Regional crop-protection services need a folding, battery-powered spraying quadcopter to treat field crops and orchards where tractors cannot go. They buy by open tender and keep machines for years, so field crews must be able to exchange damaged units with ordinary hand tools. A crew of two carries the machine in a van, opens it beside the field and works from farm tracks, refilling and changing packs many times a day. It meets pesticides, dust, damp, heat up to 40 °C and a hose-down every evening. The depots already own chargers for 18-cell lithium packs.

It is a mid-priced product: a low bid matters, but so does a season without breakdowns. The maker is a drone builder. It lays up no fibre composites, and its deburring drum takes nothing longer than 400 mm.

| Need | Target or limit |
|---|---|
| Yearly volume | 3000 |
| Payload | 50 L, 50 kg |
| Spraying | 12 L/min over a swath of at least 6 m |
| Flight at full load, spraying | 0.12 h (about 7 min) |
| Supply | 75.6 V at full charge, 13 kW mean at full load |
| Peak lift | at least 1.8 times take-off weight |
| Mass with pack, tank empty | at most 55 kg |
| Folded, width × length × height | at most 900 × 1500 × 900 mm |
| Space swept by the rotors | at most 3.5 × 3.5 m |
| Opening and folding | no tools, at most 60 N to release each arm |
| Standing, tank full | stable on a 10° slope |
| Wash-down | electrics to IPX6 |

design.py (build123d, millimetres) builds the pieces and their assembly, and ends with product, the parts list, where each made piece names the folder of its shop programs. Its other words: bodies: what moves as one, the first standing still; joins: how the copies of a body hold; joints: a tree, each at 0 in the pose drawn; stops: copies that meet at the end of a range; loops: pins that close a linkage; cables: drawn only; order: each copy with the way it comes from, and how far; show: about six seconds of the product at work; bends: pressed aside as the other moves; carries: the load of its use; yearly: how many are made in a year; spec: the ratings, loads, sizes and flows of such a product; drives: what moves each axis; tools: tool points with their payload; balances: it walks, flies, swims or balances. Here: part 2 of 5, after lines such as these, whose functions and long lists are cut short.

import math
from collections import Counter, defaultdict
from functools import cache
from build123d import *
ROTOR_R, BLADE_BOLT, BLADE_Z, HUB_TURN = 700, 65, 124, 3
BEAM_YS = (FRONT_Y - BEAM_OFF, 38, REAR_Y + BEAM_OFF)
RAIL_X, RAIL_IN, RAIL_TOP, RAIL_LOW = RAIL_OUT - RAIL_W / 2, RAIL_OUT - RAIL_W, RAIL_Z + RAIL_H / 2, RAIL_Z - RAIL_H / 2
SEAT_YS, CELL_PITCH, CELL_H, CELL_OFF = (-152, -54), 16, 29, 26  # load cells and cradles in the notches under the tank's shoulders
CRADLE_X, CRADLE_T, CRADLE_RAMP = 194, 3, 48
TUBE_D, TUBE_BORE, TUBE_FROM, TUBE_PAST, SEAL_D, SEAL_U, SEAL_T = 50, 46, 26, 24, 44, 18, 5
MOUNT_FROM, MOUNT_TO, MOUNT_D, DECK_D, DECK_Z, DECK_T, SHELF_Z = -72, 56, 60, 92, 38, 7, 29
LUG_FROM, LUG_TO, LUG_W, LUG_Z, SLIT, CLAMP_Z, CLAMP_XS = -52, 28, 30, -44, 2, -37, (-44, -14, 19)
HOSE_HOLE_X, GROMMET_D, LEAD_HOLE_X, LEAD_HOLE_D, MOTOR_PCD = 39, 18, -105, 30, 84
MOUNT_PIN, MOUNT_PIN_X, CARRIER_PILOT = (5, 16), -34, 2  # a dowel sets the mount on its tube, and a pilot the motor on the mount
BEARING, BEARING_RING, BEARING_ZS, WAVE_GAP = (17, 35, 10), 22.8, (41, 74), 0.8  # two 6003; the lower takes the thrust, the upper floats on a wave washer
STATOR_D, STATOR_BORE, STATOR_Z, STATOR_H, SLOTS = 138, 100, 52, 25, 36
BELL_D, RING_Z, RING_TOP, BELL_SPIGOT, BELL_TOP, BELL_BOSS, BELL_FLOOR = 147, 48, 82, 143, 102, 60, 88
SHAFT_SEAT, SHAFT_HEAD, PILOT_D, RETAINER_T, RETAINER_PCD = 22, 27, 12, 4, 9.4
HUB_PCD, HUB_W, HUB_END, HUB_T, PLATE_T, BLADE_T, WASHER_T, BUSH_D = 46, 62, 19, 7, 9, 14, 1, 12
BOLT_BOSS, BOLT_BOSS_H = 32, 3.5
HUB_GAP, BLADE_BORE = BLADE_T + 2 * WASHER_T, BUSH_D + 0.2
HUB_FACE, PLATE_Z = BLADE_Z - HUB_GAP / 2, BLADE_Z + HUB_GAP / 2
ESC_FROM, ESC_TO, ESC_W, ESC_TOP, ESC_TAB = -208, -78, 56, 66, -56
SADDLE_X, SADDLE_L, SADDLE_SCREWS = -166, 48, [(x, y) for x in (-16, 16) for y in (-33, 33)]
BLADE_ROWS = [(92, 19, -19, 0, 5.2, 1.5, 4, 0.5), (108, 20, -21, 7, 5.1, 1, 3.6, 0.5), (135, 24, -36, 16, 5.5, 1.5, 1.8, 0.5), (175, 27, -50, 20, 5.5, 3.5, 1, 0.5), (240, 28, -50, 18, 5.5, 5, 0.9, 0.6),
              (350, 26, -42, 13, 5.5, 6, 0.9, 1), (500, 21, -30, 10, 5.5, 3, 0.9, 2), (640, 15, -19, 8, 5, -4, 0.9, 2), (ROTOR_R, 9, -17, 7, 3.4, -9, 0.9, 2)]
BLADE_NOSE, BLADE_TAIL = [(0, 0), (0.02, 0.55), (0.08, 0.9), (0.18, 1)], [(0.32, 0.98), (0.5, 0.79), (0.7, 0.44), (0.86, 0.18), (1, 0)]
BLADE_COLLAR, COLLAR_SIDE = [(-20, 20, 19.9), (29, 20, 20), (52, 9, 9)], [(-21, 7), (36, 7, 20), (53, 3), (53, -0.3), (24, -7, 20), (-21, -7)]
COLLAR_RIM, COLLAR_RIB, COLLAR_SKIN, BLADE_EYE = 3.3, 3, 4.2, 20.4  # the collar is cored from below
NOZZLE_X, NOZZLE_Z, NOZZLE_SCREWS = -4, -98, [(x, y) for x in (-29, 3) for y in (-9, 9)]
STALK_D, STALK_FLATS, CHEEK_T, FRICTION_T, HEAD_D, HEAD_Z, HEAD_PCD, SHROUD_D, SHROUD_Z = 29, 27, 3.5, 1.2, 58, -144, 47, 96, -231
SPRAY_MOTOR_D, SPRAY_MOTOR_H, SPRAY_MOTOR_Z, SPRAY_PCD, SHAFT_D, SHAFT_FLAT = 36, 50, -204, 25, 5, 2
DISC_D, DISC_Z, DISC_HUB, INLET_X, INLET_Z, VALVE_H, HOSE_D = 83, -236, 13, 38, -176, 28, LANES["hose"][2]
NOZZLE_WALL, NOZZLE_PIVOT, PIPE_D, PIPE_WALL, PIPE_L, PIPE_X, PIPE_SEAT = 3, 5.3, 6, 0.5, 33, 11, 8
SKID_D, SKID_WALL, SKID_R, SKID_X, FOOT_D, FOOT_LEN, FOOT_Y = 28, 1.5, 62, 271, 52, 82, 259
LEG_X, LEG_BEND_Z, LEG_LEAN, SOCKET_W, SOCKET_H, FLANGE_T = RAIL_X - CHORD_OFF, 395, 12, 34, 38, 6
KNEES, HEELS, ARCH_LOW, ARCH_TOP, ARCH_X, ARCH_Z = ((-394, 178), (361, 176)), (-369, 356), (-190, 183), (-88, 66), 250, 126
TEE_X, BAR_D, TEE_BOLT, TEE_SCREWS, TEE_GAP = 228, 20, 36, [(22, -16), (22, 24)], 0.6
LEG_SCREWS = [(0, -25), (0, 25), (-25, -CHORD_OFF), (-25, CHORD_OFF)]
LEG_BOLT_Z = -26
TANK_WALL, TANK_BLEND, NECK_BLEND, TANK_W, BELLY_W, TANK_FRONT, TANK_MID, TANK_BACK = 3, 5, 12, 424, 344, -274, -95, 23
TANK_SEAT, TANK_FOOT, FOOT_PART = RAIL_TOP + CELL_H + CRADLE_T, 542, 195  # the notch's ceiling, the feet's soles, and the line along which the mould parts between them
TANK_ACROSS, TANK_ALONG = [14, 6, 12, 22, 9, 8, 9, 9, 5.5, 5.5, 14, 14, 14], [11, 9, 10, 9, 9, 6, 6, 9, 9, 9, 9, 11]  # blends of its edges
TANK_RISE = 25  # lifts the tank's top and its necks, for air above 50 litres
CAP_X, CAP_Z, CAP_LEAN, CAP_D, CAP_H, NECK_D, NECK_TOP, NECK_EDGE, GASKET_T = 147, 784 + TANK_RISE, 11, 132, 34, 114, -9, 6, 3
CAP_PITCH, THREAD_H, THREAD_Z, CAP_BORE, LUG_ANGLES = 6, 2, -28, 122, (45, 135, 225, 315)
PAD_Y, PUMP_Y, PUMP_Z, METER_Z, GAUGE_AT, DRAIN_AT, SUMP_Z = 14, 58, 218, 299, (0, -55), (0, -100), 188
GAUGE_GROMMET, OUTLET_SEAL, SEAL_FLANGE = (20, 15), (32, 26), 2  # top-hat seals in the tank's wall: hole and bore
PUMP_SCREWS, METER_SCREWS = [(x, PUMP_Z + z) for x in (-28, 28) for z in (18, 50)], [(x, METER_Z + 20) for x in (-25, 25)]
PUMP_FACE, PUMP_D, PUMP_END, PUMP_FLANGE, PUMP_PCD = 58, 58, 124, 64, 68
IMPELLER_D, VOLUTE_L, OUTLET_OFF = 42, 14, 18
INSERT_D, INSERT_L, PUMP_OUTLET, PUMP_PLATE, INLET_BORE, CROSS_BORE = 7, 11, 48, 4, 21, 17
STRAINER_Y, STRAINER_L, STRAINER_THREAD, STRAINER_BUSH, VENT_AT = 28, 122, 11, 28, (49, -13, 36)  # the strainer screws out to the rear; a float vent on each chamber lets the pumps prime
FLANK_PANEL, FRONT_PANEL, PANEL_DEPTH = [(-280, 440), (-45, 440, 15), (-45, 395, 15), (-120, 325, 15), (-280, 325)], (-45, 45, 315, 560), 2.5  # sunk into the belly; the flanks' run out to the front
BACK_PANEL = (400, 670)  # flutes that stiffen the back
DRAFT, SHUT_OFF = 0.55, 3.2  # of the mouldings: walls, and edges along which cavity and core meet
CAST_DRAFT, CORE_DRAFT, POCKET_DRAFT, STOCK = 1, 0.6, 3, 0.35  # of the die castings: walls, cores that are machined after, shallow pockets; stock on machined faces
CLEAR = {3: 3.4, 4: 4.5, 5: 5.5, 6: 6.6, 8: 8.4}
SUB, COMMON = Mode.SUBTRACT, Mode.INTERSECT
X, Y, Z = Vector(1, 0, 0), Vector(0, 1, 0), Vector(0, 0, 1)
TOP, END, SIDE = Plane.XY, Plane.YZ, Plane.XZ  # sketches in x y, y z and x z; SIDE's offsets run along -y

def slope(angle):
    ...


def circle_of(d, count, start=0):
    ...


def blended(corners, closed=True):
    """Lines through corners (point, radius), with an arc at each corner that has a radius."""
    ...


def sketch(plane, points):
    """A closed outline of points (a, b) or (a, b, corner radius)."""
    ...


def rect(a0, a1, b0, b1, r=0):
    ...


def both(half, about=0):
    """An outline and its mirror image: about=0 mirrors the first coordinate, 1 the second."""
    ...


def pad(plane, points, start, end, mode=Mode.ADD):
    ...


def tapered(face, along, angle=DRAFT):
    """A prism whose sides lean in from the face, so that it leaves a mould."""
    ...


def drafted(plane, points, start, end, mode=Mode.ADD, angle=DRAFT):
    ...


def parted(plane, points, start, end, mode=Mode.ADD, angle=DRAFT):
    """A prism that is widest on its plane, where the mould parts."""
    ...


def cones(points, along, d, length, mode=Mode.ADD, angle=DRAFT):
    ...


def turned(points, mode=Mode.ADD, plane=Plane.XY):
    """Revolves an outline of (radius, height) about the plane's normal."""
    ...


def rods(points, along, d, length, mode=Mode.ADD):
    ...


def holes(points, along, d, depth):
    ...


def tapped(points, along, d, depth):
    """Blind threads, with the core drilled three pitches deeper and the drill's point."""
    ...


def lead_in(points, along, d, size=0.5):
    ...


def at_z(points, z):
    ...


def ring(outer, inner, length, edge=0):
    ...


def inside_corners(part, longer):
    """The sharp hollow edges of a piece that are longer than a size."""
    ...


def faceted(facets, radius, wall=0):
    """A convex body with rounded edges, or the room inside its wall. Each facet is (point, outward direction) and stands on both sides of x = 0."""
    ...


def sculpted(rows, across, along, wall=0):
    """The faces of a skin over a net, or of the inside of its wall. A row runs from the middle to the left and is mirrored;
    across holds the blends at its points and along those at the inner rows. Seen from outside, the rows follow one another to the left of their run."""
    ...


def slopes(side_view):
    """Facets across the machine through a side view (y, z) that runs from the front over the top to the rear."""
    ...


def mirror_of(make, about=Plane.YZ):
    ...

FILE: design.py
def make_lead_grommet():
    """Lines the tube's hole and seals against the motor controller; the origin lies on the tube's axis."""
    top = SHELF_Z + 0.6
    with BuildPart() as part:
        rods([(0, 0, 0)], Z, LEAD_HOLE_D + 6, top)
        holes([(-TUBE_D, 0, 0)], X, TUBE_D, 2 * TUBE_D)
        rods([(0, 0, 0)], Z, LEAD_HOLE_D + 0.4, top)
        holes([(-TUBE_D, 0, 0)], X, TUBE_BORE - 2, 2 * TUBE_D)
        holes([(0, 0, 0)], Z, LEAD_HOLE_D - 4, top)
    return part.part


# ---- Rotor drive
CARRIER_HUB, CARRIER_RIM, SPOKE_W, SPOKE_TOP, CARRIER_D = 44, 94, 9, 54, 128
MOTOR_SCREWS = [p for p in circle_of(MOTOR_PCD, 6) if abs(p[1]) > 1]
HUB_SCREWS = circle_of(HUB_PCD, 4, 45)
BLADE_BOLTS = [(-BLADE_BOLT, 0), (BLADE_BOLT, 0)]


def make_motor_mount(cast=False):
    """A sleeve that three screws draw shut, with the motor's deck above and a ribbed lug for the nozzle below."""
    under, top, low, lean, mid = DECK_Z - DECK_T, DECK_Z + STOCK, LUG_Z - STOCK - 0.3, slope(CAST_DRAFT), (MOUNT_FROM + MOUNT_TO) / 2
    def wedge(z0, z1, half, r=0):
        """A flange across the parting, thinner toward its edges."""
        return both([(0, z0), (half, z0 + half * lean, r), (half, z1 - half * lean, r), (0, z1)])
    with BuildPart() as part:
        with BuildSketch(END.offset(MOUNT_FROM)) as section:
            Circle(MOUNT_D / 2)
            add(sketch(TOP, wedge(-SHELF_Z, SHELF_Z, 40)), mode=COMMON)
            add(sketch(TOP, wedge(SHELF_Z - 4.2, SHELF_Z, 23, 1.2)))
            fillet(section.vertices().filter_by_position(Axis.Y, 20, SHELF_Z - 3).filter_by_position(Axis.X, -18, 18), 1.5)
        extrude(amount=MOUNT_TO - MOUNT_FROM)
        with BuildPart(mode=Mode.PRIVATE) as deck:
            pad(END, wedge(under + 2, top + 1, DECK_D / 2), -DECK_D / 2, DECK_D / 2)
            for x in {x for x, y in MOTOR_SCREWS if y > 0}:
                parted(SIDE, rect(x - 5, x + 5, under - 1, top, 2), -DECK_D / 2, DECK_D / 2, angle=CAST_DRAFT)
            pad(TOP, both(both([(41, 14, 4), (43, 0, 0)], 1)), SHELF_Z - 1, top)
            rods([(0, 0, SHELF_Z - 3.5)], Z, CARRIER_HUB + 8, 10)
            pad(END, wedge(SHELF_Z - 3.5, top + 2, DECK_D / 2), -DECK_D, DECK_D, COMMON)
            rods([(0, 0, 0)], Z, DECK_D, top, COMMON)
        add(deck.part)
        parted(SIDE, rect(LUG_FROM + 3.6, LUG_TO - 4.6, low, LUG_Z + 3.2, 1), -LUG_W / 2, LUG_W / 2, angle=CAST_DRAFT)
        for x, w in [(x, 4.4) for x in CLAMP_XS] + [(x, 3.4) for x, y in NOZZLE_SCREWS[::2]]:
            parted(SIDE, rect(x - w, x + w, low, -TUBE_D / 2 + 3, 1), -LUG_W / 2, LUG_W / 2, angle=CAST_DRAFT)
        parted(SIDE, rect(HOSE_HOLE_X - 12, HOSE_HOLE_X + 12, -SHELF_Z, -20, 1), -12, 12, angle=CAST_DRAFT)
        cones([(0, 0, top)], -Z, CARRIER_HUB - 2 * STOCK, top - SHELF_Z + 1, SUB, 2)  # seat of the motor's pilot, and room for the shaft's retainer
        for pocket in (rect(25, 38, -10.5, 10.5, 2), both([(-25, 10.5, 2), (-38, 10.5, 2), (-38, 5, 2), (-29, 5, 2)], 1)):
            drafted(TOP, pocket, top, SHELF_Z, SUB, POCKET_DRAFT)
        cones([(MOUNT_PIN_X, 0, top)], -Z, MOUNT_PIN[0] - 1, 9, SUB, 2)
        for end, way in ((MOUNT_FROM, X), (MOUNT_TO, -X)):
            cones([(end, 0, 0)], way, TUBE_D - 2 * STOCK, mid - MOUNT_FROM, SUB, CORE_DRAFT)
            turned([(0, 0), (TUBE_D / 2 + 0.5, 0), (TUBE_D / 2 - 1, 1.5), (0, 1.5)], SUB, Plane((end, 0, 0), z_dir=way))
        for s in (-1, 1):
            cones([(x, s * LUG_W / 2, CLAMP_Z) for x in CLAMP_XS], Y * -s, 3, 9, SUB, 1.5)
        if not cast:
            pad(TOP, rect(-DECK_D, DECK_D, -DECK_D, DECK_D), DECK_Z, top, SUB)
            pad(TOP, rect(LUG_FROM, LUG_TO, -LUG_W, LUG_W), low, LUG_Z, SUB)
            holes([(MOUNT_FROM, 0, 0)], X, TUBE_D, MOUNT_TO - MOUNT_FROM)
            holes([(0, 0, DECK_Z)], -Z, CARRIER_HUB, DECK_Z - SHELF_Z)
            holes([(MOUNT_PIN_X, 0, 0)], Z, MOUNT_PIN[0], DECK_Z)
            holes(at_z(MOTOR_SCREWS, under), Z, CLEAR[4], DECK_T)
            holes(at_z(MOTOR_SCREWS, under), -Z, 9, 2)
            holes([(HOSE_HOLE_X, 0, LUG_Z)], Z, GROMMET_D, 30)
            tapped(at_z(NOZZLE_SCREWS, LUG_Z), Z, 3, 11)
            holes([(x, 0, CLAMP_Z) for x in CLAMP_XS], Y, CLEAR[4], LUG_W)
            holes([(x, 0, CLAMP_Z) for x in CLAMP_XS], -Y, 4, LUG_W)
            pad(END, rect(-SLIT / 2, SLIT / 2, LUG_Z, 0), MOUNT_FROM, MOUNT_TO, SUB)
    return part.part


def carrier_section():
    """The lower bearing's seat is N7, the upper one's H7."""
    (low, high), r, top, foot = BEARING_ZS, BEARING[1] / 2, STATOR_Z + STATOR_H, DECK_Z - CARRIER_PILOT
    end, rim, pilot, tight, free = high + BEARING[2], STATOR_BORE / 2 - 0.02, CARRIER_HUB / 2 - 0.05, r - 0.008, r + 0.006
    return [(r + 0.5, foot), (pilot - 0.5, foot), (pilot, foot + 0.5), (pilot, DECK_Z), (CARRIER_D / 2, DECK_Z), (CARRIER_D / 2, DECK_Z + 3), (rim + 2, DECK_Z + 3), (rim + 2, STATOR_Z), (rim, STATOR_Z),
            (rim, top - 0.5), (rim - 0.5, top), (CARRIER_HUB / 2, top), (CARRIER_HUB / 2, end), (r + 0.5, end), (free, end - 0.5), (free, high - WAVE_GAP), (r - 2, high - WAVE_GAP),
            (r - 2, low + BEARING[2]), (tight, low + BEARING[2]), (tight, foot + 0.5)]


def make_stator_carrier():
    with BuildPart() as part:
        turned(carrier_section())
        turned(rect(CARRIER_HUB / 2, CARRIER_RIM / 2, SPOKE_TOP, STATOR_Z + STATOR_H), SUB)
        with BuildSketch(TOP.offset(DECK_Z)) as windows:
            Circle(CARRIER_RIM / 2 - 0.5)
            Circle(CARRIER_HUB / 2 + 0.5, mode=SUB)
            with PolarLocations(CARRIER_RIM / 3, 6):
                Rectangle(CARRIER_RIM / 2, SPOKE_W, mode=SUB)
            fillet(windows.vertices(), 4.5)
        extrude(amount=SPOKE_TOP - DECK_Z, mode=SUB)
        holes(at_z(MOTOR_SCREWS, DECK_Z), Z, 4, SPOKE_TOP - DECK_Z)
    return part.part


def make_stator():
    with BuildPart() as part:
        with BuildSketch(TOP.offset(STATOR_Z)):
            Circle(STATOR_D / 2)
            Circle(STATOR_BORE / 2, mode=SUB)
            with PolarLocations(STATOR_D / 2 - 6, SLOTS, 180 / SLOTS):
                Rectangle(18, 1.2, mode=SUB)
        extrude(amount=STATOR_H)
        with BuildSketch(TOP.offset(STATOR_Z - 4)):
            with PolarLocations(STATOR_D / 2 - 9, SLOTS):
                Rectangle(12, 7.6)
        extrude(amount=STATOR_H + 8)
    return part.part


def make_magnet_ring():
    with BuildPart() as part:
        turned([(BELL_SPIGOT / 2, RING_Z), (BELL_D / 2, RING_Z), (BELL_D / 2, RING_TOP), (BELL_SPIGOT / 2, RING_TOP), (BELL_SPIGOT / 2, STATOR_Z + STATOR_H), (STATOR_D / 2 + 0.5, STATOR_Z + STATOR_H),
                (STATOR_D / 2 + 0.5, STATOR_Z), (BELL_SPIGOT / 2, STATOR_Z)])
    return part.part


BELL_LOW, VENT_TOP, VENTS = RING_TOP - 4, RING_TOP + 2.5, 12


def bell_section():
    r, spigot, low = BELL_D / 2, BELL_SPIGOT / 2 - 0.02, BELL_LOW
    return [(spigot - 3, low), (spigot - 0.5, low), (spigot, low + 0.5), (spigot, RING_TOP), (r, RING_TOP), (r, RING_TOP + 4), (r - 1.5, RING_TOP + 5.5), (BELL_BOSS / 2, 94), (BELL_BOSS / 2, BELL_TOP),
            (SHAFT_HEAD / 2 + 0.25, BELL_TOP), (SHAFT_HEAD / 2 + 0.25, BELL_TOP - 3), (SHAFT_SEAT / 2 + 0.5, BELL_TOP - 3), (SHAFT_SEAT / 2, BELL_TOP - 3.5), (SHAFT_SEAT / 2, BELL_FLOOR + 2),
            (BELL_BOSS / 2, BELL_FLOOR + 2), (spigot - 3, RING_TOP + 3)]


def make_rotor_bell():
    with BuildPart() as part:
        turned(bell_section())
        for k in range(VENTS):
            pad(TOP.rotated((0, 0, 360 / VENTS * k)), rect(BELL_SPIGOT / 2 - 8, BELL_D / 2 + 2, -10, 10), BELL_LOW, VENT_TOP, SUB)
        holes(at_z(HUB_SCREWS, BELL_TOP), -Z, 5, BELL_TOP - BELL_FLOOR)
    return part.part


SHAFT_LOW, RETAINER_SCREWS, RETAINER_THREAD = BEARING_ZS[0] + 0.2, circle_of(RETAINER_PCD, 3), 7
SHAFT_RELIEF = (BEARING_ZS[0] + BEARING[2] + 1, BEARING_ZS[1] - 1)
BEARING_SPACER, BLADE_BUSH = (21, BEARING[0] + 0.2, BEARING_ZS[1] - BEARING_ZS[0] - BEARING[2], 0.3), (BUSH_D, 8.1, HUB_GAP - 0.3, 0.3)  # the bush is short, so that the nut sets the friction


def shaft_section():
    """The bearings' seats are k5, with a relief between them."""
    low, shoulder, r, seat, pilot = SHAFT_LOW, BEARING_ZS[1] + BEARING[2], BEARING[0] / 2 + 0.003, SHAFT_SEAT / 2 + 0.03, PILOT_D / 2 - 0.02
    a, b = SHAFT_RELIEF
    return [(0, low), (r - 0.5, low), (r, low + 0.5), (r, a), (r - 0.2, a + 1), (r - 0.2, b - 1), (r, b), (r, shoulder), (seat - 0.5, shoulder), (seat, shoulder + 1.5), (seat, BELL_TOP - 3),
            (SHAFT_HEAD / 2, BELL_TOP - 3), (SHAFT_HEAD / 2, BELL_TOP - 0.2), (pilot, BELL_TOP - 0.2), (pilot, BELL_TOP + 5.5), (pilot - 0.5, BELL_TOP + 6), (0, BELL_TOP + 6)]


def make_rotor_shaft():
    with BuildPart() as part:
        turned(shaft_section())
        tapped(at_z(RETAINER_SCREWS, SHAFT_LOW), Z, 3, RETAINER_THREAD)
    return part.part


def make_bearing_spacer():
    return ring(*BEARING_SPACER)


def make_shaft_retainer():
    with BuildPart() as part:
        rods([(0, 0, 0)], Z, SHAFT_SEAT, RETAINER_T)
        holes(at_z(RETAINER_SCREWS, 0), Z, CLEAR[3], RETAINER_T)
    return part.part


HUB_OUTLINE = both(both([(BLADE_BOLT + HUB_END, HUB_END, HUB_END - 0.1), (42, HUB_END, 25), (14, HUB_W / 2, 25)]), 1)


def make_hub_base():
    with BuildPart() as part:
        pad(TOP, HUB_OUTLINE, HUB_FACE - HUB_T, HUB_FACE)
        rods([(0, 0, BELL_TOP)], Z, BELL_BOSS - 2, PLATE_Z - BELL_TOP)
        holes([(0, 0, BELL_TOP)], Z, PILOT_D, 8)
        holes([(0, 0, PLATE_Z)], -Z, 34, PLATE_Z - BELL_TOP - 8)
        lead_in([(0, 0, BELL_TOP)], Z, PILOT_D)
        holes(at_z(HUB_SCREWS, BELL_TOP), Z, CLEAR[5], PLATE_Z - BELL_TOP)
        holes(at_z(BLADE_BOLTS, HUB_FACE), -Z, CLEAR[8], HUB_T)
    return part.part


def make_hub_plate():
    top = PLATE_Z + PLATE_T
    with BuildPart() as part:
        pad(TOP, HUB_OUTLINE, PLATE_Z, top)
        chamfer(part.edges().group_by(Axis.Z)[-1], 2)
        cones(at_z(BLADE_BOLTS, top), Z, BOLT_BOSS, BOLT_BOSS_H, angle=45)
        holes([(0, 0, top)], -Z, PILOT_D, PLATE_T)
        holes(at_z(HUB_SCREWS, top), -Z, CLEAR[5], PLATE_T)
        holes(at_z(HUB_SCREWS, top), -Z, 9, 5.5)
        holes(at_z(BLADE_BOLTS, top), -Z, CLEAR[8], PLATE_T)
        holes(at_z(BLADE_BOLTS, top - 3), Z, 13.5, 3 + BOLT_BOSS_H)
    return part.part


def make_blade_bush():
    return ring(*BLADE_BUSH)


def blade_rows(count=30):
    """BLADE_ROWS at even steps of the radius, on curves that never overshoot them."""
    spans = list(zip(BLADE_ROWS, BLADE_ROWS[1:]))
    rates = [[(v - u) / (b[0] - a[0]) for u, v in zip(a, b)] for a, b in spans]
    slants = [rates[0], *([2 * p * q / (p + q) if p * q > 0 else 0 for p, q in zip(a, b)] for a, b in zip(rates, rates[1:])), rates[-1]]
    rows = []
    for i in range(count):
        radius = BLADE_ROWS[0][0] + (ROTOR_R - BLADE_ROWS[0][0]) * i / (count - 1)
        k = next(k for k, (a, b) in enumerate(spans) if radius <= b[0] + 1e-6)
        h = spans[k][1][0] - spans[k][0][0]
        t = (radius - spans[k][0][0]) / h
        rows.append([(1 + 2 * t) * (1 - t) ** 2 * a + t * (1 - t) ** 2 * h * p + t * t * (3 - 2 * t) * b + t * t * (t - 1) * h * q for a, b, p, q in zip(*spans[k], slants[k], slants[k + 1])])
    return rows


def blade_skin(row, side):
    """Points of a section's upper (1) or lower (-1) face or its camber line (0), from the leading edge back."""
    radius, lead, trail, pitch, thick, rise, land, power = row
    points = []
    for t, share in BLADE_NOSE + [(t, share**power) for t, share in BLADE_TAIL]:
        y = lead + (trail - lead) * t
        camber, half = 0.011 * pitch * (lead - trail) * t * (1 - t), (land + share * (thick - land)) / 2 / math.cos(math.radians(pitch))
        points.append(Vector(radius - BLADE_BOLT, y, rise + y * slope(pitch) + camber + side * half))
    return points


def blade_section(upper, lower):
    steps, lower = list(range(len(upper))), lower[::-1]
    return Wire([Edge.make_spline(upper, parameters=steps), Edge.make_line(upper[-1], lower[0]), Edge.make_spline(lower, parameters=steps), Edge.make_line(lower[-1], upper[0])])


def collar_pockets():
    """Four pockets round the eye, between the collar's rim and a cross of ribs."""
    rim, low, ceiling = sketch(TOP, both(BLADE_COLLAR, 1)).outer_wire(), -BLADE_T / 2, [(x, z - COLLAR_SKIN, *r) for x, z, *r in COLLAR_SIDE[:3]]
    with BuildSketch(mode=Mode.PRIVATE) as cells:
        add(Face(rim.offset_2d(-COLLAR_RIM)))
        Circle(BLADE_EYE / 2, mode=SUB)
        Rectangle(120, COLLAR_RIB, mode=SUB)
        Rectangle(COLLAR_RIB, 60, mode=SUB)
    with BuildPart(mode=Mode.PRIVATE) as pockets:
        for cell in cells.faces():
            add(tapered(Pos(0, 0, low) * Face(cell.outer_wire().offset_2d(-1.6).offset_2d(1.6)), Z * (BLADE_T - 2), 1))
        pad(SIDE, ceiling + [(ceiling[-1][0], low), (ceiling[0][0], low)], -30, 30, COMMON)
    return pockets.part


def make_ccw_blade():
    """Blade of a 55 x 22 inch rotor, one moulding with a collar from its eye into its neck; the origin lies on its bolt."""
    with BuildPart() as part:
        for s in (1, -1):
            extrude(sketch(TOP.offset(BLADE_ROWS[0][5]), both(BLADE_COLLAR, 1)), amount=BLADE_T, dir=Z * s, taper=1)
        pad(SIDE, COLLAR_SIDE, -30, 30, COMMON)
        add(Solid.make_loft([blade_section(blade_skin(row, 1), blade_skin(row, -1)) for row in blade_rows()]))
        add(collar_pockets(), mode=SUB)
        holes([(0, 0, -BLADE_T)], Z, BLADE_BORE, 2 * BLADE_T)
    return part.part


def make_cw_blade():
    with BuildPart() as part:
        add(mirror_of(make_ccw_blade, Plane.XZ))
    return part.part


def make_motor_controller():
    w, tab = ESC_W / 2, SHELF_Z + 4
    with BuildPart() as part:
        pad(END, both([(w, SHELF_Z), (w, ESC_TOP - 17, 3), (w - 4, ESC_TOP - 12)]), ESC_FROM, ESC_TO)
        pad(END, both([(w - 3, SHELF_Z + 5), (w - 5, ESC_TOP, 3)]), ESC_FROM + 18, ESC_FROM + 56)
        for x in [ESC_FROM + 62 + 6.2 * k for k in range(9)]:  # fins over the top and down the flanks
            pad(END, both([(w + 2, SHELF_Z + 11), (w + 2, ESC_TOP - 15), (w - 5, ESC_TOP - 1)]), x, x + 1.8)
        pad(END, both([(w - 8, ESC_TOP - 13), (w - 10, ESC_TOP - 7, 2)]), ESC_TO - 13, ESC_TO)  # hood over the phase leads
        for y in range(-21, 22, 7):
            pad(END, rect(y - 1, y + 1, ESC_TOP - 13, ESC_TOP - 5), ESC_FROM + 2, ESC_FROM + 18)
        pad(TOP, rect(ESC_TO - 5, ESC_TAB, -21, 21, 4), SHELF_Z, tab)  # tongue that lies on the mount's shelf
        pad(TOP, rect(SADDLE_X - SADDLE_L / 2, SADDLE_X + SADDLE_L / 2, -37, 37, 4), SHELF_Z, SHELF_Z + 9)
        pad(END, rect(-18, 18, 19, SHELF_Z), SADDLE_X - SADDLE_L / 2, SADDLE_X + SADDLE_L / 2)
        holes([(ESC_FROM, 0, 0)], X, TUBE_D, ESC_TO - ESC_FROM)  # cradle on the tube
        holes([(SADDLE_X + x, y, SHELF_Z) for x, y in SADDLE_SCREWS], Z, 3, 8)
    return part.part


SADDLE_T, SADDLE_TOP = 3.5, SHELF_Z - 0.6


def saddle_section(wall):
    r = TUBE_D / 2 + wall
    return both([(r + (r + SADDLE_TOP) * slope(DRAFT), SADDLE_TOP), (r, -r, r - 0.05)])


def saddle_bounds():
    return tapered(sketch(TOP.offset(SADDLE_TOP), rect(-SADDLE_L / 2, SADDLE_L / 2, -37, 37, 4)), Z * (-32 - SADDLE_TOP), SHUT_OFF)


def make_controller_saddle():
    """A ribbed strap that draws the controller's cradle onto the tube."""
    end, under = SADDLE_L / 2, SADDLE_TOP - SADDLE_T
    with BuildPart() as part:
        pad(END, saddle_section(4.8), -SADDLE_L, SADDLE_L)
        for x0, x1 in ((-SADDLE_L - 5, 4.5 - end), (6.5 - end, -1), (1, end - 6.5), (end - 4.5, SADDLE_L + 5)):
            drafted(TOP, rect(x0, x1, -40, 40), -32, SADDLE_TOP, SUB)
        pad(END, saddle_section(2.8), -SADDLE_L, SADDLE_L)
        fillet(inside_corners(part.part, 20), 1.4)
        with BuildPart(mode=Mode.PRIVATE) as flanged:
            pad(END, saddle_section(2.8), -SADDLE_L, SADDLE_L)
            pad(TOP, rect(-SADDLE_L, SADDLE_L, -40, 40), under, SADDLE_TOP)
            fillet(inside_corners(flanged.part, 20), 1.4)
        add(flanged.part)
        add(saddle_bounds(), mode=COMMON)
        pad(END, saddle_section(0), -SADDLE_L, SADDLE_L, SUB)
        holes(at_z(SADDLE_SCREWS, SADDLE_TOP), -Z, CLEAR[3], SADDLE_T)
    return part.part


def make_arm_lamp():
    with BuildPart() as part:
        turned([(0, -8), (TUBE_D / 2 - 0.5, -8), (TUBE_D / 2 - 0.08, -7.5), (TUBE_D / 2 - 0.08, 0), (28, 0), (28, 11, 2), (22, 18, 2), (9, 19), (8, 21, 1), (0, 21)])
        holes(at_z(circle_of(31, 8), 17.5), Z, 7, 4)
    return part.part


# ---- Nozzle
HEAD_SCREWS = circle_of(HEAD_PCD, 4, 45)


BRACKET_TOP, BRACKET_BACK, BRACKET_LOW, LOOP_X, CHEEK_IN = LUG_Z - NOZZLE_Z, 40, -16, 39, STALK_FLATS / 2 + FRICTION_T
BRACKET_POSTS = [(x - NOZZLE_X, y) for x, y in NOZZLE_SCREWS]
BRACKET_UNDER = [(-34, BRACKET_BACK - CHEEK_T, 0), (-19, 10, 12), (-16, BRACKET_LOW, 9), (15, BRACKET_LOW, 7), (27, 10, 5), (62, 23, 0)]  # the cheeks' lower edge, which runs on into the hose's loop
BRACKET_OVER = [(62, 35, 0), (33, 26, 5), (23, BRACKET_BACK, 3), (-33.8, BRACKET_BACK, 0)]
STOP_X, STOP_Z, TAIL_Z = -3, STALK_D / 2 + 0.15, 26  # one rib between the cheeks stops the hanging stalk by its tail and the stowed one by its side


def bracket_channel(wall):
    """The room between the cheeks and inside the loop, grown by a wall."""
    half, top = CHEEK_IN + wall, BRACKET_BACK - CHEEK_T + wall
    side = [(half - (BRACKET_LOW - 1) * slope(DRAFT), BRACKET_LOW - 1), (half - top * slope(DRAFT), top, 1.8 + wall)]
    with BuildPart() as part:
        pad(END, both(side), -40, LOOP_X)
        turned([(0, BRACKET_LOW - 1), *side, (0, top)], plane=Plane((LOOP_X, 0, 0)))
    return part.part

def make_nozzle_bracket(drilled=True):
    """A low fork on four hollow posts, with the origin on the stalk's pivot; its cheeks run out into a loop that keeps the hose from the rotor."""
    under = BRACKET_BACK - CHEEK_T
    with BuildPart() as part:
        add(bracket_channel(CHEEK_T))
        add(bracket_channel(0), mode=SUB)
        drafted(TOP, rect(-36, STOP_X + (under + 1 - STOP_Z) * slope(DRAFT), -1.7, 1.7, 0.8), under + 1, STOP_Z)
        fillet(part.edges(Select.NEW), 1.2)
        pad(SIDE, BRACKET_UNDER + BRACKET_OVER, -30, 30, COMMON)
        cones(at_z(BRACKET_POSTS, under + 1), Z, 11.5, BRACKET_TOP - under - 1)
        pad(END, both([(CHEEK_IN + 1.2, BRACKET_LOW), (CHEEK_IN, BRACKET_LOW + 4)]), -16, 16, SUB)  # lead-in for the washers
        cones(at_z(BRACKET_POSTS, under - 2), Z, 6.6, BRACKET_TOP - CHEEK_T - under + 2, SUB)
        holes(at_z(BRACKET_POSTS, BRACKET_TOP), -Z, CLEAR[3], CHEEK_T)
        if drilled:
            holes([(0, -STALK_D, 0)], Y, NOZZLE_PIVOT, 2 * STALK_D)
    return part.part


HEAD_SEAT, STALK_LEAD_Z, STALK_LEAD_D, FLATS_END = 3.5, -31, 8, -24


def stalk_section(wall=0):
    r, head, drop = STALK_D / 2 - 0.25 - wall, HEAD_D / 2 - wall, 0.42 * wall
    return [(0, r), (r, r, r - 0.3), (r + 1.3, HEAD_Z + 30 - drop, 6 + wall), (head - 0.25, HEAD_Z + 16 - drop, 12 - wall), (head, HEAD_Z), (0, HEAD_Z)]


def make_nozzle_stalk(drilled=True):
    with BuildPart(mode=Mode.PRIVATE) as room:
        turned(stalk_section(NOZZLE_WALL - 0.2))
        cones(at_z(HEAD_SCREWS, HEAD_Z), Z, 10, 30, SUB, -DRAFT)
    with BuildPart() as part:
        with BuildPart(mode=Mode.PRIVATE) as channel:  # two ribs that hold the hose
            for s in (-1, 1):
                drafted(TOP, rect(9, 28, *sorted((s * (HOSE_D / 2 - 0.3), s * (HOSE_D / 2 + 3.5)))), HEAD_Z + 14, STALK_LEAD_Z - 8)
            pad(SIDE, [(14, STALK_LEAD_Z - 8), (30, STALK_LEAD_Z - 24), (30, STALK_LEAD_Z)], -10, 10, SUB)
        with BuildPart(mode=Mode.PRIVATE) as cheeks:  # they widen the flats for the washers, and run down the stalk to leave the mould
            drafted(TOP, rect(-11.8, 11.8, -15.2, 15.2, 3), HEAD_Z + 16, STALK_D / 2)
            pad(SIDE, both([(11, 11, 10.9), (13, HEAD_Z)]), -STALK_D, STALK_D, COMMON)
        with BuildPart(mode=Mode.PRIVATE) as tail:
            drafted(TOP, rect(STOP_X + 0.03 + (6 - STOP_Z) * slope(DRAFT), 11, -1.7, 1.7, 0.8), 6, TAIL_Z)
            pad(SIDE, [(2, TAIL_Z), (12, 6), (12, TAIL_Z)], -5, 5, SUB)
        turned(stalk_section())
        add([channel.part, cheeks.part, tail.part])
        fillet([edge for edge in inside_corners(part.part, 60) if abs(edge.center().Y) > HOSE_D / 2 + 1], 1)
        fillet([edge for edge in inside_corners(part.part, 60) if abs(edge.center().Y) < HOSE_D / 2 + 1], 0.6)  # in the hose's channel
        add(room.part, mode=SUB)
        for s in (-1, 1):  # flats for the friction washers
            flat = [(s * (STALK_FLATS / 2 - z * slope(DRAFT)), z) for z in (FLATS_END, 20)]
            pad(END, flat + [(s * STALK_D, 20), (s * STALK_D, FLATS_END)], -STALK_D, STALK_D, SUB)
        if drilled:
            holes([(0, -STALK_D, 0)], Y, NOZZLE_PIVOT, 2 * STALK_D)
            holes([(0, 0, STALK_LEAD_Z)], X, STALK_LEAD_D, STALK_D)  # way for the motor's lead
        holes(at_z(HEAD_SCREWS, HEAD_Z), Z, 3.2, HEAD_SEAT)
        cones(at_z(HEAD_SCREWS, HEAD_Z + HEAD_SEAT), Z, 6.2, 30, SUB, -DRAFT)
    return part.part


WAIST, PORT_X, PORT_L, VALVE_STEM = (23, SPRAY_MOTOR_Z - 4), SPRAY_MOTOR_D / 2 + 0.5, 5, 12


def make_nozzle_housing(drilled=True):
    """Motor cup, and the shroud, which ends above the disc so that the spray flies clear."""
    head, floor, rim, wall = HEAD_D / 2, SPRAY_MOTOR_Z, SHROUD_D / 2, NOZZLE_WALL
    with BuildPart(mode=Mode.PRIVATE) as cup:
        turned([(0, HEAD_Z), (head - wall + 0.4, HEAD_Z), (head - wall, floor + 28, 17), (WAIST[0] - 2.2, floor, 1), (0, floor)])
        for x, y in HEAD_SCREWS:  # screw bosses, joined to the wall
            drafted(TOP.rotated((0, 0, math.degrees(math.atan2(y, x)))), rect(HEAD_PCD / 2 - 2.6, head + 5, -2.6, 2.6, 2.5), HEAD_Z, floor, SUB, -DRAFT)
    with BuildPart() as part:
        turned([(5, HEAD_Z), (head, HEAD_Z), (head, floor + 28, 20), (*WAIST, 5), (rim - 5, SHROUD_Z + 14, 3), (rim, SHROUD_Z + 5), (rim, SHROUD_Z), (rim - 2.4, SHROUD_Z), (rim - 2.5, SHROUD_Z + 4.3),
                (rim - 6.7, SHROUD_Z + 11.8), (21, floor - 6), (20, floor - wall), (5, floor - wall)])
        add(cup.part, mode=SUB)
        if drilled:
            holes([(0, 0, INLET_Z)], X, VALVE_STEM + 0.5, HEAD_D)
        holes([(PIPE_X, 0, floor)], -Z, PIPE_D + 0.4, wall)
        cones(at_z(HEAD_SCREWS, HEAD_Z), -Z, 2.4, 12, SUB)
        holes(at_z(circle_of(SPRAY_PCD, 2, 90), floor), -Z, CLEAR[3], wall)
    return part.part


def make_feed_pipe():
    """Leads the liquid from the motor's face to the middle of the disc."""
    return ring(PIPE_D, PIPE_D - 2 * PIPE_WALL, PIPE_L)


def make_check_valve():
    """Swivel elbow that keeps the tank from draining through a nozzle at rest; the origin lies where its two axes cross."""
    stem = INLET_X - PORT_X
    with BuildPart() as part:
        turned([(0, -8.5), (8.5, -8.5, 2), (8.5, VALVE_H - 3.5), (6.5, VALVE_H - 3.5), (6.5, VALVE_H - 2), (8, VALVE_H - 2), (8, VALVE_H), (0, VALVE_H)])
        rods([(0, 0, 0)], -X, VALVE_STEM, stem)
        rods([(0, 0, 0)], -X, 10, stem + PORT_L)
        holes([(0, 0, VALVE_H)], -Z, HOSE_D + 0.1, 16)
        holes([(0, 0, -4)], Z, 7.5, VALVE_H)
        holes([(0, 0, 0)], -X, 6.5, stem + PORT_L)
    return part.part


def d_bore(depth):
    """Socket for a 5 mm shaft with a flat, from z = 0 up."""
    with BuildPart() as part:
        rods([(0, 0, 0)], Z, SHAFT_D + 0.25, depth)
        pad(TOP, rect(SHAFT_FLAT + 0.12, SHAFT_D, -SHAFT_D, SHAFT_D), 0, depth, SUB)
    return part.part


def make_spray_disc():
    with BuildPart() as part:
        turned([(0, 0), (DISC_D / 2, 0), (DISC_D / 2, 2), (DISC_HUB / 2 - 0.5, 2, 2), (DISC_HUB / 2 - 0.8, 10.5), (0, 10.5)])
        with BuildSketch(TOP.offset(2)):
            with PolarLocations(29, 24):
                Rectangle(16, 1.2)
            with PolarLocations(DISC_D / 2 - 1.7, 48, 3.75):
                Rectangle(2.6, 1.6)
        extrude(amount=2.5)
        add(d_bore(8).moved(Pos(0, 0, 3)), mode=SUB)
        holes([(0, 0, 0)], Z, 3.2, 3)
    return part.part


def motor_shaft(start, end):
    """The turning part of a small motor: a shaft with a flat and an M3 thread in its end, pointing down."""
    with BuildPart() as part:
        rods([(0, 0, start)], -Z, SHAFT_D, start - end)
        pad(TOP, rect(SHAFT_FLAT, SHAFT_D, -SHAFT_D, SHAFT_D), end, end + 11.5, SUB)
        holes([(0, 0, end)], Z, 3, 8)
    return part.part


def make_spray_motor():
    with BuildPart() as part:
        turned([(SHAFT_D / 2 + 0.03, 0), (SPRAY_MOTOR_D / 2, 0), (SPRAY_MOTOR_D / 2, SPRAY_MOTOR_H, 2), (0, SPRAY_MOTOR_H), (0, 30.1), (SHAFT_D / 2 + 0.03, 30.1)])
        holes(at_z(circle_of(SPRAY_PCD, 2, 90), 0), Z, 3, 6)
        port = INLET_Z - SPRAY_MOTOR_Z  # the liquid cools the motor on its way from the side port to the face
        rods([(PORT_X, 0, port)], -X, VALVE_STEM + 3, 4)
        holes([(PORT_X, 0, port)], -X, 10, PORT_L + 5)
        holes([(PIPE_X, 0, 0)], Z, PIPE_D - 2 * PIPE_WALL, port)
        holes([(PIPE_X, 0, 0)], Z, PIPE_D + 0.1, PIPE_SEAT)
    return part.part


def make_spray_motor_shaft():
    return motor_shaft(30, DISC_Z + 3 - SPRAY_MOTOR_Z)


def make_push_fitting():
    """z = 0 is its shoulder."""
    with BuildPart() as part:
        turned([(3.5, -7), (PORT_D / 2, -7), (PORT_D / 2, 0), (8.5, 0), (8.5, 14), (6.5, 14), (6.5, 16), (8, 16), (8, 17.5), (HOSE_D / 2 + 0.05, 17.5), (HOSE_D / 2 + 0.05, 2), (3.5, 2)])
    return part.part


# ---- Landing gear
def leg_line(end):
    """Knee and upper bend of the left skid's front (0) or rear (1) leg."""
    (y, z), top = KNEES[end], Vector(LEG_X, BEAM_YS[2 * end], LEG_BEND_Z)
    return Vector(LEG_X + slope(LEG_LEAN) * math.hypot(y - top.Y, z - top.Z), y, z), top


def skid_corners():
    def half(end):
        knee, top = leg_line(end)
        return [Vector(top.X, top.Y, RAIL_LOW - FLANGE_T), top, knee, Vector(SKID_X, HEELS[end], FOOT_D / 2), Vector(SKID_X, ARCH_LOW[end], FOOT_D / 2), Vector(ARCH_X, ARCH_TOP[end], ARCH_Z)]
    return half(0) + half(1)[::-1]


def make_left_skid():
    points = skid_corners()
    with BuildPart() as part:
        with BuildSketch(Plane(points[0], z_dir=-Z)):
            Circle(SKID_D / 2)
            Circle(SKID_D / 2 - SKID_WALL, mode=SUB)
        sweep(path=blended([(p, SKID_R * (0 < k < len(points) - 1)) for k, p in enumerate(points)], closed=False))
        holes([(LEG_X, y - SKID_D / 2 - 1, RAIL_LOW + LEG_BOLT_Z) for y in BEAM_YS[::2]], Y, 4.2, SKID_D + 2)
    return part.part


def make_right_skid():
    with BuildPart() as part:
        add(mirror_of(make_left_skid))
    return part.part


def make_leg_mount():
    w = SOCKET_W / 2
    with BuildPart() as part:
        pad(TOP, both([(w, 31, 6), (-8, 31, 6), (-31, 13, 6)], 1), -FLANGE_T, 0)
        pad(TOP, rect(-w, w, -w, w, 13), -SOCKET_H, -FLANGE_T)
        holes([(0, 0, -SOCKET_H)], Z, SKID_D + 0.2, SOCKET_H - FLANGE_T)
        holes([(0, 0, 0)], -Z, 20, FLANGE_T)
        lead_in([(0, 0, -SOCKET_H)], Z, SKID_D + 0.2)
        holes(at_z(LEG_SCREWS, 0), -Z, CLEAR[4], FLANGE_T)
        holes([(0, -w, LEG_BOLT_Z)], Y, CLEAR[4], SOCKET_W)
    return part.part


BAR_WAY = X.rotate(Axis.Y, -LEG_LEAN)
BAR_L, TEE_FACE, TEE_WEB, TEE_BOSS = 2 * (TEE_X - 19), 12, 3.8, 12


def tee_half(side, screw_hole, boss):
    """Half of the clamp that joins leg (along z) and crossbar."""
    with BuildPart() as part:
        turned(rect(0, SKID_D / 2 + 3, -40, 40))
        rods([(0, 0, 0)], BAR_WAY, BAR_D + 6, 60)
        drafted(SIDE, [(-20, -23), (24, -23), (52, -5), (45.5, 25), (24, 30), (-20, 30)], 0, -20 * side, COMMON)
        drafted(SIDE, [(0, -22), (24, -22, 4), (46, -1), (42, 20), (24, 29, 4), (0, 28)], 0, -TEE_WEB * side)
        cones([(x, 0, z) for x, z in TEE_SCREWS], Y * side, 6.4, boss)
        holes([(0, 0, -50)], Z, SKID_D, 100)
        holes([(0, 0, 0)], BAR_WAY, BAR_D, 70)
        holes([BAR_WAY * TEE_BOLT - Y * 20], Y, CLEAR[4], 40)
        holes([BAR_WAY * TEE_BOLT + Y * side * TEE_FACE], Y * side, 9.5, 5)
        cones([(x, 0, z) for x, z in TEE_SCREWS], Y * side, screw_hole, 10.2, SUB)
        split(bisect_by=Plane(Y * side * TEE_GAP / 2, z_dir=Y * side))
    return part.part


def make_tee_half():
    return tee_half(-1, 2.4, TEE_BOSS)


def make_tee_cap():
    return tee_half(1, 3.3, TEE_WEB)


def make_crossbar():
    with BuildPart() as part:
        turned(rect(BAR_D / 2 - SKID_WALL, BAR_D / 2, -BAR_L / 2, BAR_L / 2), plane=END)
        holes([(s * (TEE_X - TEE_BOLT), -BAR_D, 0) for s in (-1, 1)], Y, 4.2, 2 * BAR_D)
    return part.part


def make_foot_sleeve():
    r, end = FOOT_D / 2, FOOT_LEN / 2
    with BuildPart() as part:
        turned(both([(SKID_D / 2, end), (r - 4, end, 2), (r, end - 5, 3), (r, 15, 1), (r - 2, 13, 1), (r, 11, 1)], 1), plane=END)
    return part.part


# ---- Tank and pumps
def cap_place(side):
    return Pos(side * CAP_X, TANK_MID, CAP_Z) * Rot(0, 0, 90 - 90 * side) * Rot(0, CAP_LEAN, 0)


def neck_thread():
    """Two turns of the filler's trapezoidal thread, in the cap's frame."""
    r = NECK_D / 2
    turn = Solid.sweep(sketch(SIDE, both([(r + THREAD_H, 0.7), (r - 1, 0.7 + (THREAD_H + 1) * slope(15))], 1)), Wire([Edge.make_helix(CAP_PITCH, CAP_PITCH, r)]), is_frenet=True)
    return [Pos(0, 0, THREAD_Z + k * CAP_PITCH) * turn for k in (0, 1)]


def inset(half, d):
    """A half section that runs from the top down the left side, d further in."""
    line = [Vector(p) for p in half]
    normals = [-Z, *((b - a).normalized().cross(-Y) for a, b in zip(line, line[1:])), Z]
    moved = [p + (m + n) * (d / (1 + m.dot(n))) for p, m, n in zip(line, normals, normals[1:])]
    return [(p.X if q.X else 0, p.Y, p.Z) for p, q in zip(moved, line)]


def tank_rows():
    """Half sections from front to rear: over the top, round the flank's lower edge, and down the belly."""
    w, b, front, back, low, seat, foot = TANK_W / 2, BELLY_W / 2, TANK_FRONT, TANK_BACK, SUMP_Z, TANK_SEAT, TANK_FOOT
    # y, the shoulder's y, middle; then across and up: channel's edge, ridge, foot of the neck's hollow, top's edge, shoulder
    tops = [(front, front, 668, (35, 667), (70, 664), (97, 648), (173, 652), (191, 630)), (-245, -243, 693, (34, 692), (68, 690), (98, 681), (181, 684), (w - 5, 645)),
            (-213, -192, 715, (32, 715), (62, 715), (100, 712), (186, 714), (w - 1, 681)), (-186, -172, 720, (32, 720), (48, 726), (98, 720), (186, 716), (w, 683)),
            (-155, -155, 727, (32, 727), (47, 734), (98, 721), (186, 716), (w, 683)), *((y, y, 734, (32, 734), (46, 741), (98, 721), (186, 716), (w, 683)) for y in (-118, -70, -48, -24)),
            (-9, -8, 733, (32, 733), (46, 740), (98, 721), (186, 716), (w, 682)), (6, 11, 731, (32, 731), (46, 737), (98, 720), (185, 714), (w, 680)),
            (back, back, 716, (32, 716), (46, 719), (98, 708), (176, 702), (200, 672))]
    # The front foot stands further in than the rear one, so that the mould's halves reach past each other into the notch
    inner, outer, (seat_from, seat_to), ramp = FOOT_PART - 2, FOOT_PART + 5, SEAT_YS, (seat - foot) / slope(CRADLE_RAMP)
    front_foot, rear_foot = [(inner + 1.5, seat + 4), (inner, foot), (182, foot)], [(w + 6, foot), (outer + 7, foot), (outer, seat)]
    edges = [(front, [(190, 618), (188, 594), (162, 594)]), (-240, [(inner + 5, 610), (inner, 590), (182, 590)]), (-208, [(inner + 4, 596), (inner, 576), (182, 576)]),
             (-189, front_foot), (seat_from - ramp, front_foot), (seat_from, [(inner + 6, seat + 20), (inner + 3, seat), (184, seat)]), (seat_to, [(w + 5, seat), (outer + 3, seat), (190, seat)]),
             (seat_to + ramp, rear_foot), (-19, rear_foot), (-3, [(w + 2, 569), (200, 569), (186, 569)]), (11, [(w, 571), (198, 571), (185, 571)]), (back, [(200, 573), (176, 573), (163, 573)])]
    bellies = [[(148, front, 340), (110, front, 296), (64, front, 284)], [(b, -240, 330), (120, -232, 262), (62, -234, 224)], [(b, -205, 320), (128, -198, 250), (70, -198, 208)],
               [(b, -172, 312), (134, -168, 243), (78, -165, 196)], *([(b, y, 308), (138, y, 240), (80, y, low)] for y in (-136, -115, -75, -60, -44, -30)),
               [(b, -6, 308), (138, -10, 240), (80, -16, low)], [(150, back, 402), (128, back, 376), (80, back, 372)]]
    rows = [[(0, y, crown + TANK_RISE), *((x, y, z + TANK_RISE) for x, z in top), (shoulder[0], shoulder_y, shoulder[1] + TANK_RISE), *((x, edge_y, z) for x, z in edge), (belly[0][0], edge_y, edge[-1][1]), *belly, (0, *belly[-1][1:])]
            for (y, shoulder_y, crown, *top, shoulder), (edge_y, edge), belly in zip(tops, edges, bellies)]
    return [inset(rows[0], 19), *rows, inset(rows[-1], 19)]


@cache
def tank_body(wall=0):
    """The tank's outside, or the room inside its wall."""
    skin = Shell(sculpted(tank_rows(), TANK_ACROSS, TANK_ALONG, wall))
    uses = Counter(edge for face in skin.faces() for edge in face.edges())
    ends = [Face(rim) for rim in Wire.combine(edge for edge in uses if uses[edge] == 1)]
    sump = slopes([(-60, SUMP_Z + 2), (-60, 346), (PAD_Y, 346), (PAD_Y, SUMP_Z + 2), (-60, SUMP_Z + 2)]) + [((62, 0, 0), (1, 0, 0))]
    with BuildPart() as part:
        add(Solid(Shell([*skin.faces(), *ends])))
        add(faceted(sump, 8, wall))
        fillet(part.edges(Select.NEW), TANK_BLEND + wall)
        for side in (1, -1):
            r, drop = NECK_D / 2 - wall, wall * 0.2
            turned([(0, NECK_TOP - wall), (r, NECK_TOP - wall, NECK_EDGE - wall), (r, -42 - drop, 14 + wall), (r + 16, -82 - drop), (0, -82)], plane=Plane(cap_place(side)))
            fillet(part.edges(Select.NEW), NECK_BLEND + wall)
        with BuildPart(mode=SUB):
            panels = [(END.offset(s * BELLY_W / 2), FLANK_PANEL, X * -s) for s in (1, -1)] + [(SIDE.offset(-TANK_FRONT), rect(*FRONT_PANEL, 15), Y)]
            panels += [(SIDE.offset(-TANK_BACK), rect(x - 25, x + 25, *BACK_PANEL, 15), -Y) for x in (-55, 55)]
            for plane, outline, way in panels:
                extrude(sketch(plane, outline).moved(Pos(way * (PANEL_DEPTH + wall))), amount=PANEL_DEPTH + 1, dir=-way, taper=-65)
            for x, z in PUMP_SCREWS + METER_SCREWS:  # the wall closes round a pin of the mould and makes a blind boss for each insert
                r, deep = INSERT_D / 2 + wall, INSERT_L + 1.5 + wall
                foot = [(r + 3, 0), (r + 3, wall), (r, wall, 2)] if wall else [(r, 0)]
                turned([(0, 0), *foot, (r, deep, wall + 1.5), (0, deep)], plane=Plane((x, PAD_Y, z), z_dir=-Y))
        for turn in () if wall else neck_thread():
            add([cap_place(side) * turn for side in (1, -1)])
    return part.part


NECK_MOUTH = NECK_D - 18


def neck_mouth(side):
    return (cap_place(side) * Pos(0, 0, NECK_TOP)).position


def make_tank():
    with BuildPart() as part:
        add(tank_body())
        add(tank_body(TANK_WALL), mode=SUB)
        for side in (1, -1):
            holes([neck_mouth(side) + Z * 12], -Z, NECK_MOUTH, 25.5)
        holes([(0, PAD_Y, PUMP_Z)], -Y, OUTLET_SEAL[0], 8)
        holes(at_z((GAUGE_AT, DRAIN_AT), SUMP_Z), Z, GAUGE_GROMMET[0], 8)
    return part.part


CAP_SPIGOT, CAP_RIM_Z, CAP_UNDER = NECK_MOUTH - 4, -12, NECK_TOP + 0.7 * GASKET_T


def lug_place(angle):
    """On the cap's axis, in the groove of the neck's thread and leaning with it."""
    return Rot(0, 0, angle) * Pos(0, 0, THREAD_Z + CAP_PITCH * (0.5 + angle / 360)) * Rot(math.degrees(CAP_PITCH / (math.pi * NECK_D)), 0, 0)


def cap_windows():
    """Openings outside the gasket, through which the mould forms the lugs"""
    windows = []
    for angle in LUG_ANGLES:
        z = lug_place(angle).position.Z
        rims = [sketch(TOP.offset(z + h), rect(NECK_D / 2 + 0.5 - h * slope(SHUT_OFF), CAP_BORE / 2 + 0.3 + h * slope(DRAFT), -8.3 - h * slope(SHUT_OFF), 8.3 + h * slope(SHUT_OFF))) for h in (0, -z)]
        windows.append(Rot(0, 0, angle) * Solid.make_loft([rim.outer_wire() for rim in rims], ruled=True))
    return windows


def cap_slots():
    """The two slots in the skirt."""
    return {s: Solid.extrude(sketch(SIDE.offset(-s * (CAP_BORE / 2 - 4)), rect(-13, 13, 4 - CAP_H, 9 - CAP_H, 2)), Y * s * 40) for s in (1, -1)}


def make_filler_cap():
    """The origin lies in the middle of its top. Four lugs run in the neck's thread."""
    r, bore, spigot, under, tip = CAP_D / 2, CAP_BORE / 2, CAP_SPIGOT / 2, CAP_UNDER, NECK_D / 2 + 0.6
    with BuildPart() as part:
        turned([(2, 0.5), (13, 0.5, 1), (13, -1), (33, -1), (34, 0.2), (36, 0.2), (37, -1.5), (r - 3, -3.5, 3), (r - 0.5, CAP_RIM_Z), (r - 2, CAP_RIM_Z - 1), (r - 2.3, -CAP_H), (bore + 0.8, -CAP_H), (bore + 0.2, 1 - CAP_H),
                (bore - 0.1, under), (spigot, under), (spigot, under - 3), (spigot - 0.8, under - 5), (spigot - 2.2, under - 5), (spigot - 2.4, -4), (2, -3.5)])
        for angle in (0, 90, 180, 270, -20):  # grip ribs and the tether's root
            with BuildPart(mode=Mode.PRIVATE) as rib:
                drafted(TOP.rotated((0, 0, angle)), rect(0, r + 2, -1.6, 1.6), CAP_RIM_Z, 6)
                side = [(40, -3), (r - 6, 5, 2), (r + 3, 4)] if angle >= 0 else [(8, -2), (9, 2.5), (r + 3, 1)]
                pad(SIDE.rotated((0, 0, angle)), side + [(r + 3, CAP_RIM_Z), (r - 3, CAP_RIM_Z), (r - 3, -5)], -3, 3, COMMON)
            add(rib.part)
        for k in range(12):
            drafted(TOP.rotated((0, 0, 15 + 30 * k)), rect(r - 3.6, r - 1, -6, 6), CAP_RIM_Z, 2 - CAP_H)
        add([*cap_windows(), *cap_slots().values()], mode=SUB)
        for angle in LUG_ANGLES:
            lug = Solid.extrude(sketch(SIDE.offset(8), both([(tip, 1.7), (bore - 1, 2.3), (bore + 1, 2.3)], 1)), Y * 16)
            add(lug_place(angle) * lug)
    return part.part


def make_cap_gasket():
    return ring(NECK_D - 1, CAP_SPIGOT - 1.5, GASKET_T)


def make_vent_valve():
    """Lets air in as the tank empties; its flange lies on z = 0."""
    with BuildPart() as part:
        turned([(1.3, 1), (4, 1), (4, 0), (2.15, 0), (2.15, -4.3), (2.7, -4.3), (1.8, -9), (1.3, -9)])
    return part.part


def make_tank_insert():
    with BuildPart() as part:
        turned([(2, SEAL_FLANGE), (5.5, SEAL_FLANGE), (5.5, 0), (INSERT_D / 2 + 0.045, 0), (INSERT_D / 2 + 0.045, -INSERT_L, 0.5), (0, -INSERT_L), (0, 2 - INSERT_L), (2, 2 - INSERT_L)])
    return part.part


PUMP_BOLTS, PUMP_VENTS = circle_of(PUMP_PCD, 4), [(s * VENT_AT[0], *VENT_AT[1:]) for s in (1, -1)]
INLET_TIP, INLET_WAIST, PUMP_BACK = PAD_Y - PUMP_Y - 10, -14, PAD_Y - PUMP_Y + SEAL_FLANGE
PUMP_WALL, PUMP_EAR, PORT_D = 3.2, PUMP_PCD / 2 + 3.5, 10


def pump_plate(z):
    """The rear face of the pump body's plate, which is drafted from the pumps' axis."""
    return PUMP_BACK + PUMP_PLATE + (34 - abs(z)) * slope(DRAFT)


def pump_cores():
    """What four slides form inside the pump body, by the way that each leaves: the inlet from both its ends, and the two chambers."""
    r, bush, chamber, lean = INLET_BORE / 2, STRAINER_BUSH / 2 + 0.05, IMPELLER_D / 2 + 2, slope(DRAFT)
    seat, volute, cores = STRAINER_Y - STRAINER_THREAD, PUMP_FACE - VOLUTE_L, {}
    with BuildPart(mode=Mode.PRIVATE) as cores["+Y"]:
        turned([(0, INLET_WAIST), (r, INLET_WAIST), (r + (seat - INLET_WAIST) * lean, seat), (bush, seat), (bush + STRAINER_THREAD * lean, STRAINER_Y), (0, STRAINER_Y)], plane=Plane((0, 0, 0), z_dir=Y))
    with BuildPart(mode=Mode.PRIVATE) as cores["-Y"]:
        cones([Y * INLET_WAIST], -Y, INLET_BORE, INLET_WAIST - INLET_TIP, angle=-DRAFT)
        rods([(x, PUMP_BACK, z - PUMP_Z) for x, z in PUMP_SCREWS], Y, CLEAR[4], PUMP_PLATE + 0.5)
    for way, s in (("+X", 1), ("-X", -1)):
        with BuildPart(mode=Mode.PRIVATE) as cores[way]:
            turned([(0, 5), (CROSS_BORE / 2, 5), (CROSS_BORE / 2 + 0.7, volute, 1.5), (chamber - 0.25, volute, 1.5), (chamber, PUMP_FACE), (0, PUMP_FACE)], plane=Plane((0, 0, 0), z_dir=X * s))
            turned(rect(24.7, 27.5, 0, 1.5), plane=Plane((s * PUMP_FACE, 0, 0), z_dir=X * -s))  # groove for O-ring 50 x 2
            cones([(s * PUMP_FACE, y, z) for y, z in PUMP_BOLTS], X * -s, 2.4, 6)
    return {way: core.part for way, core in cores.items()}
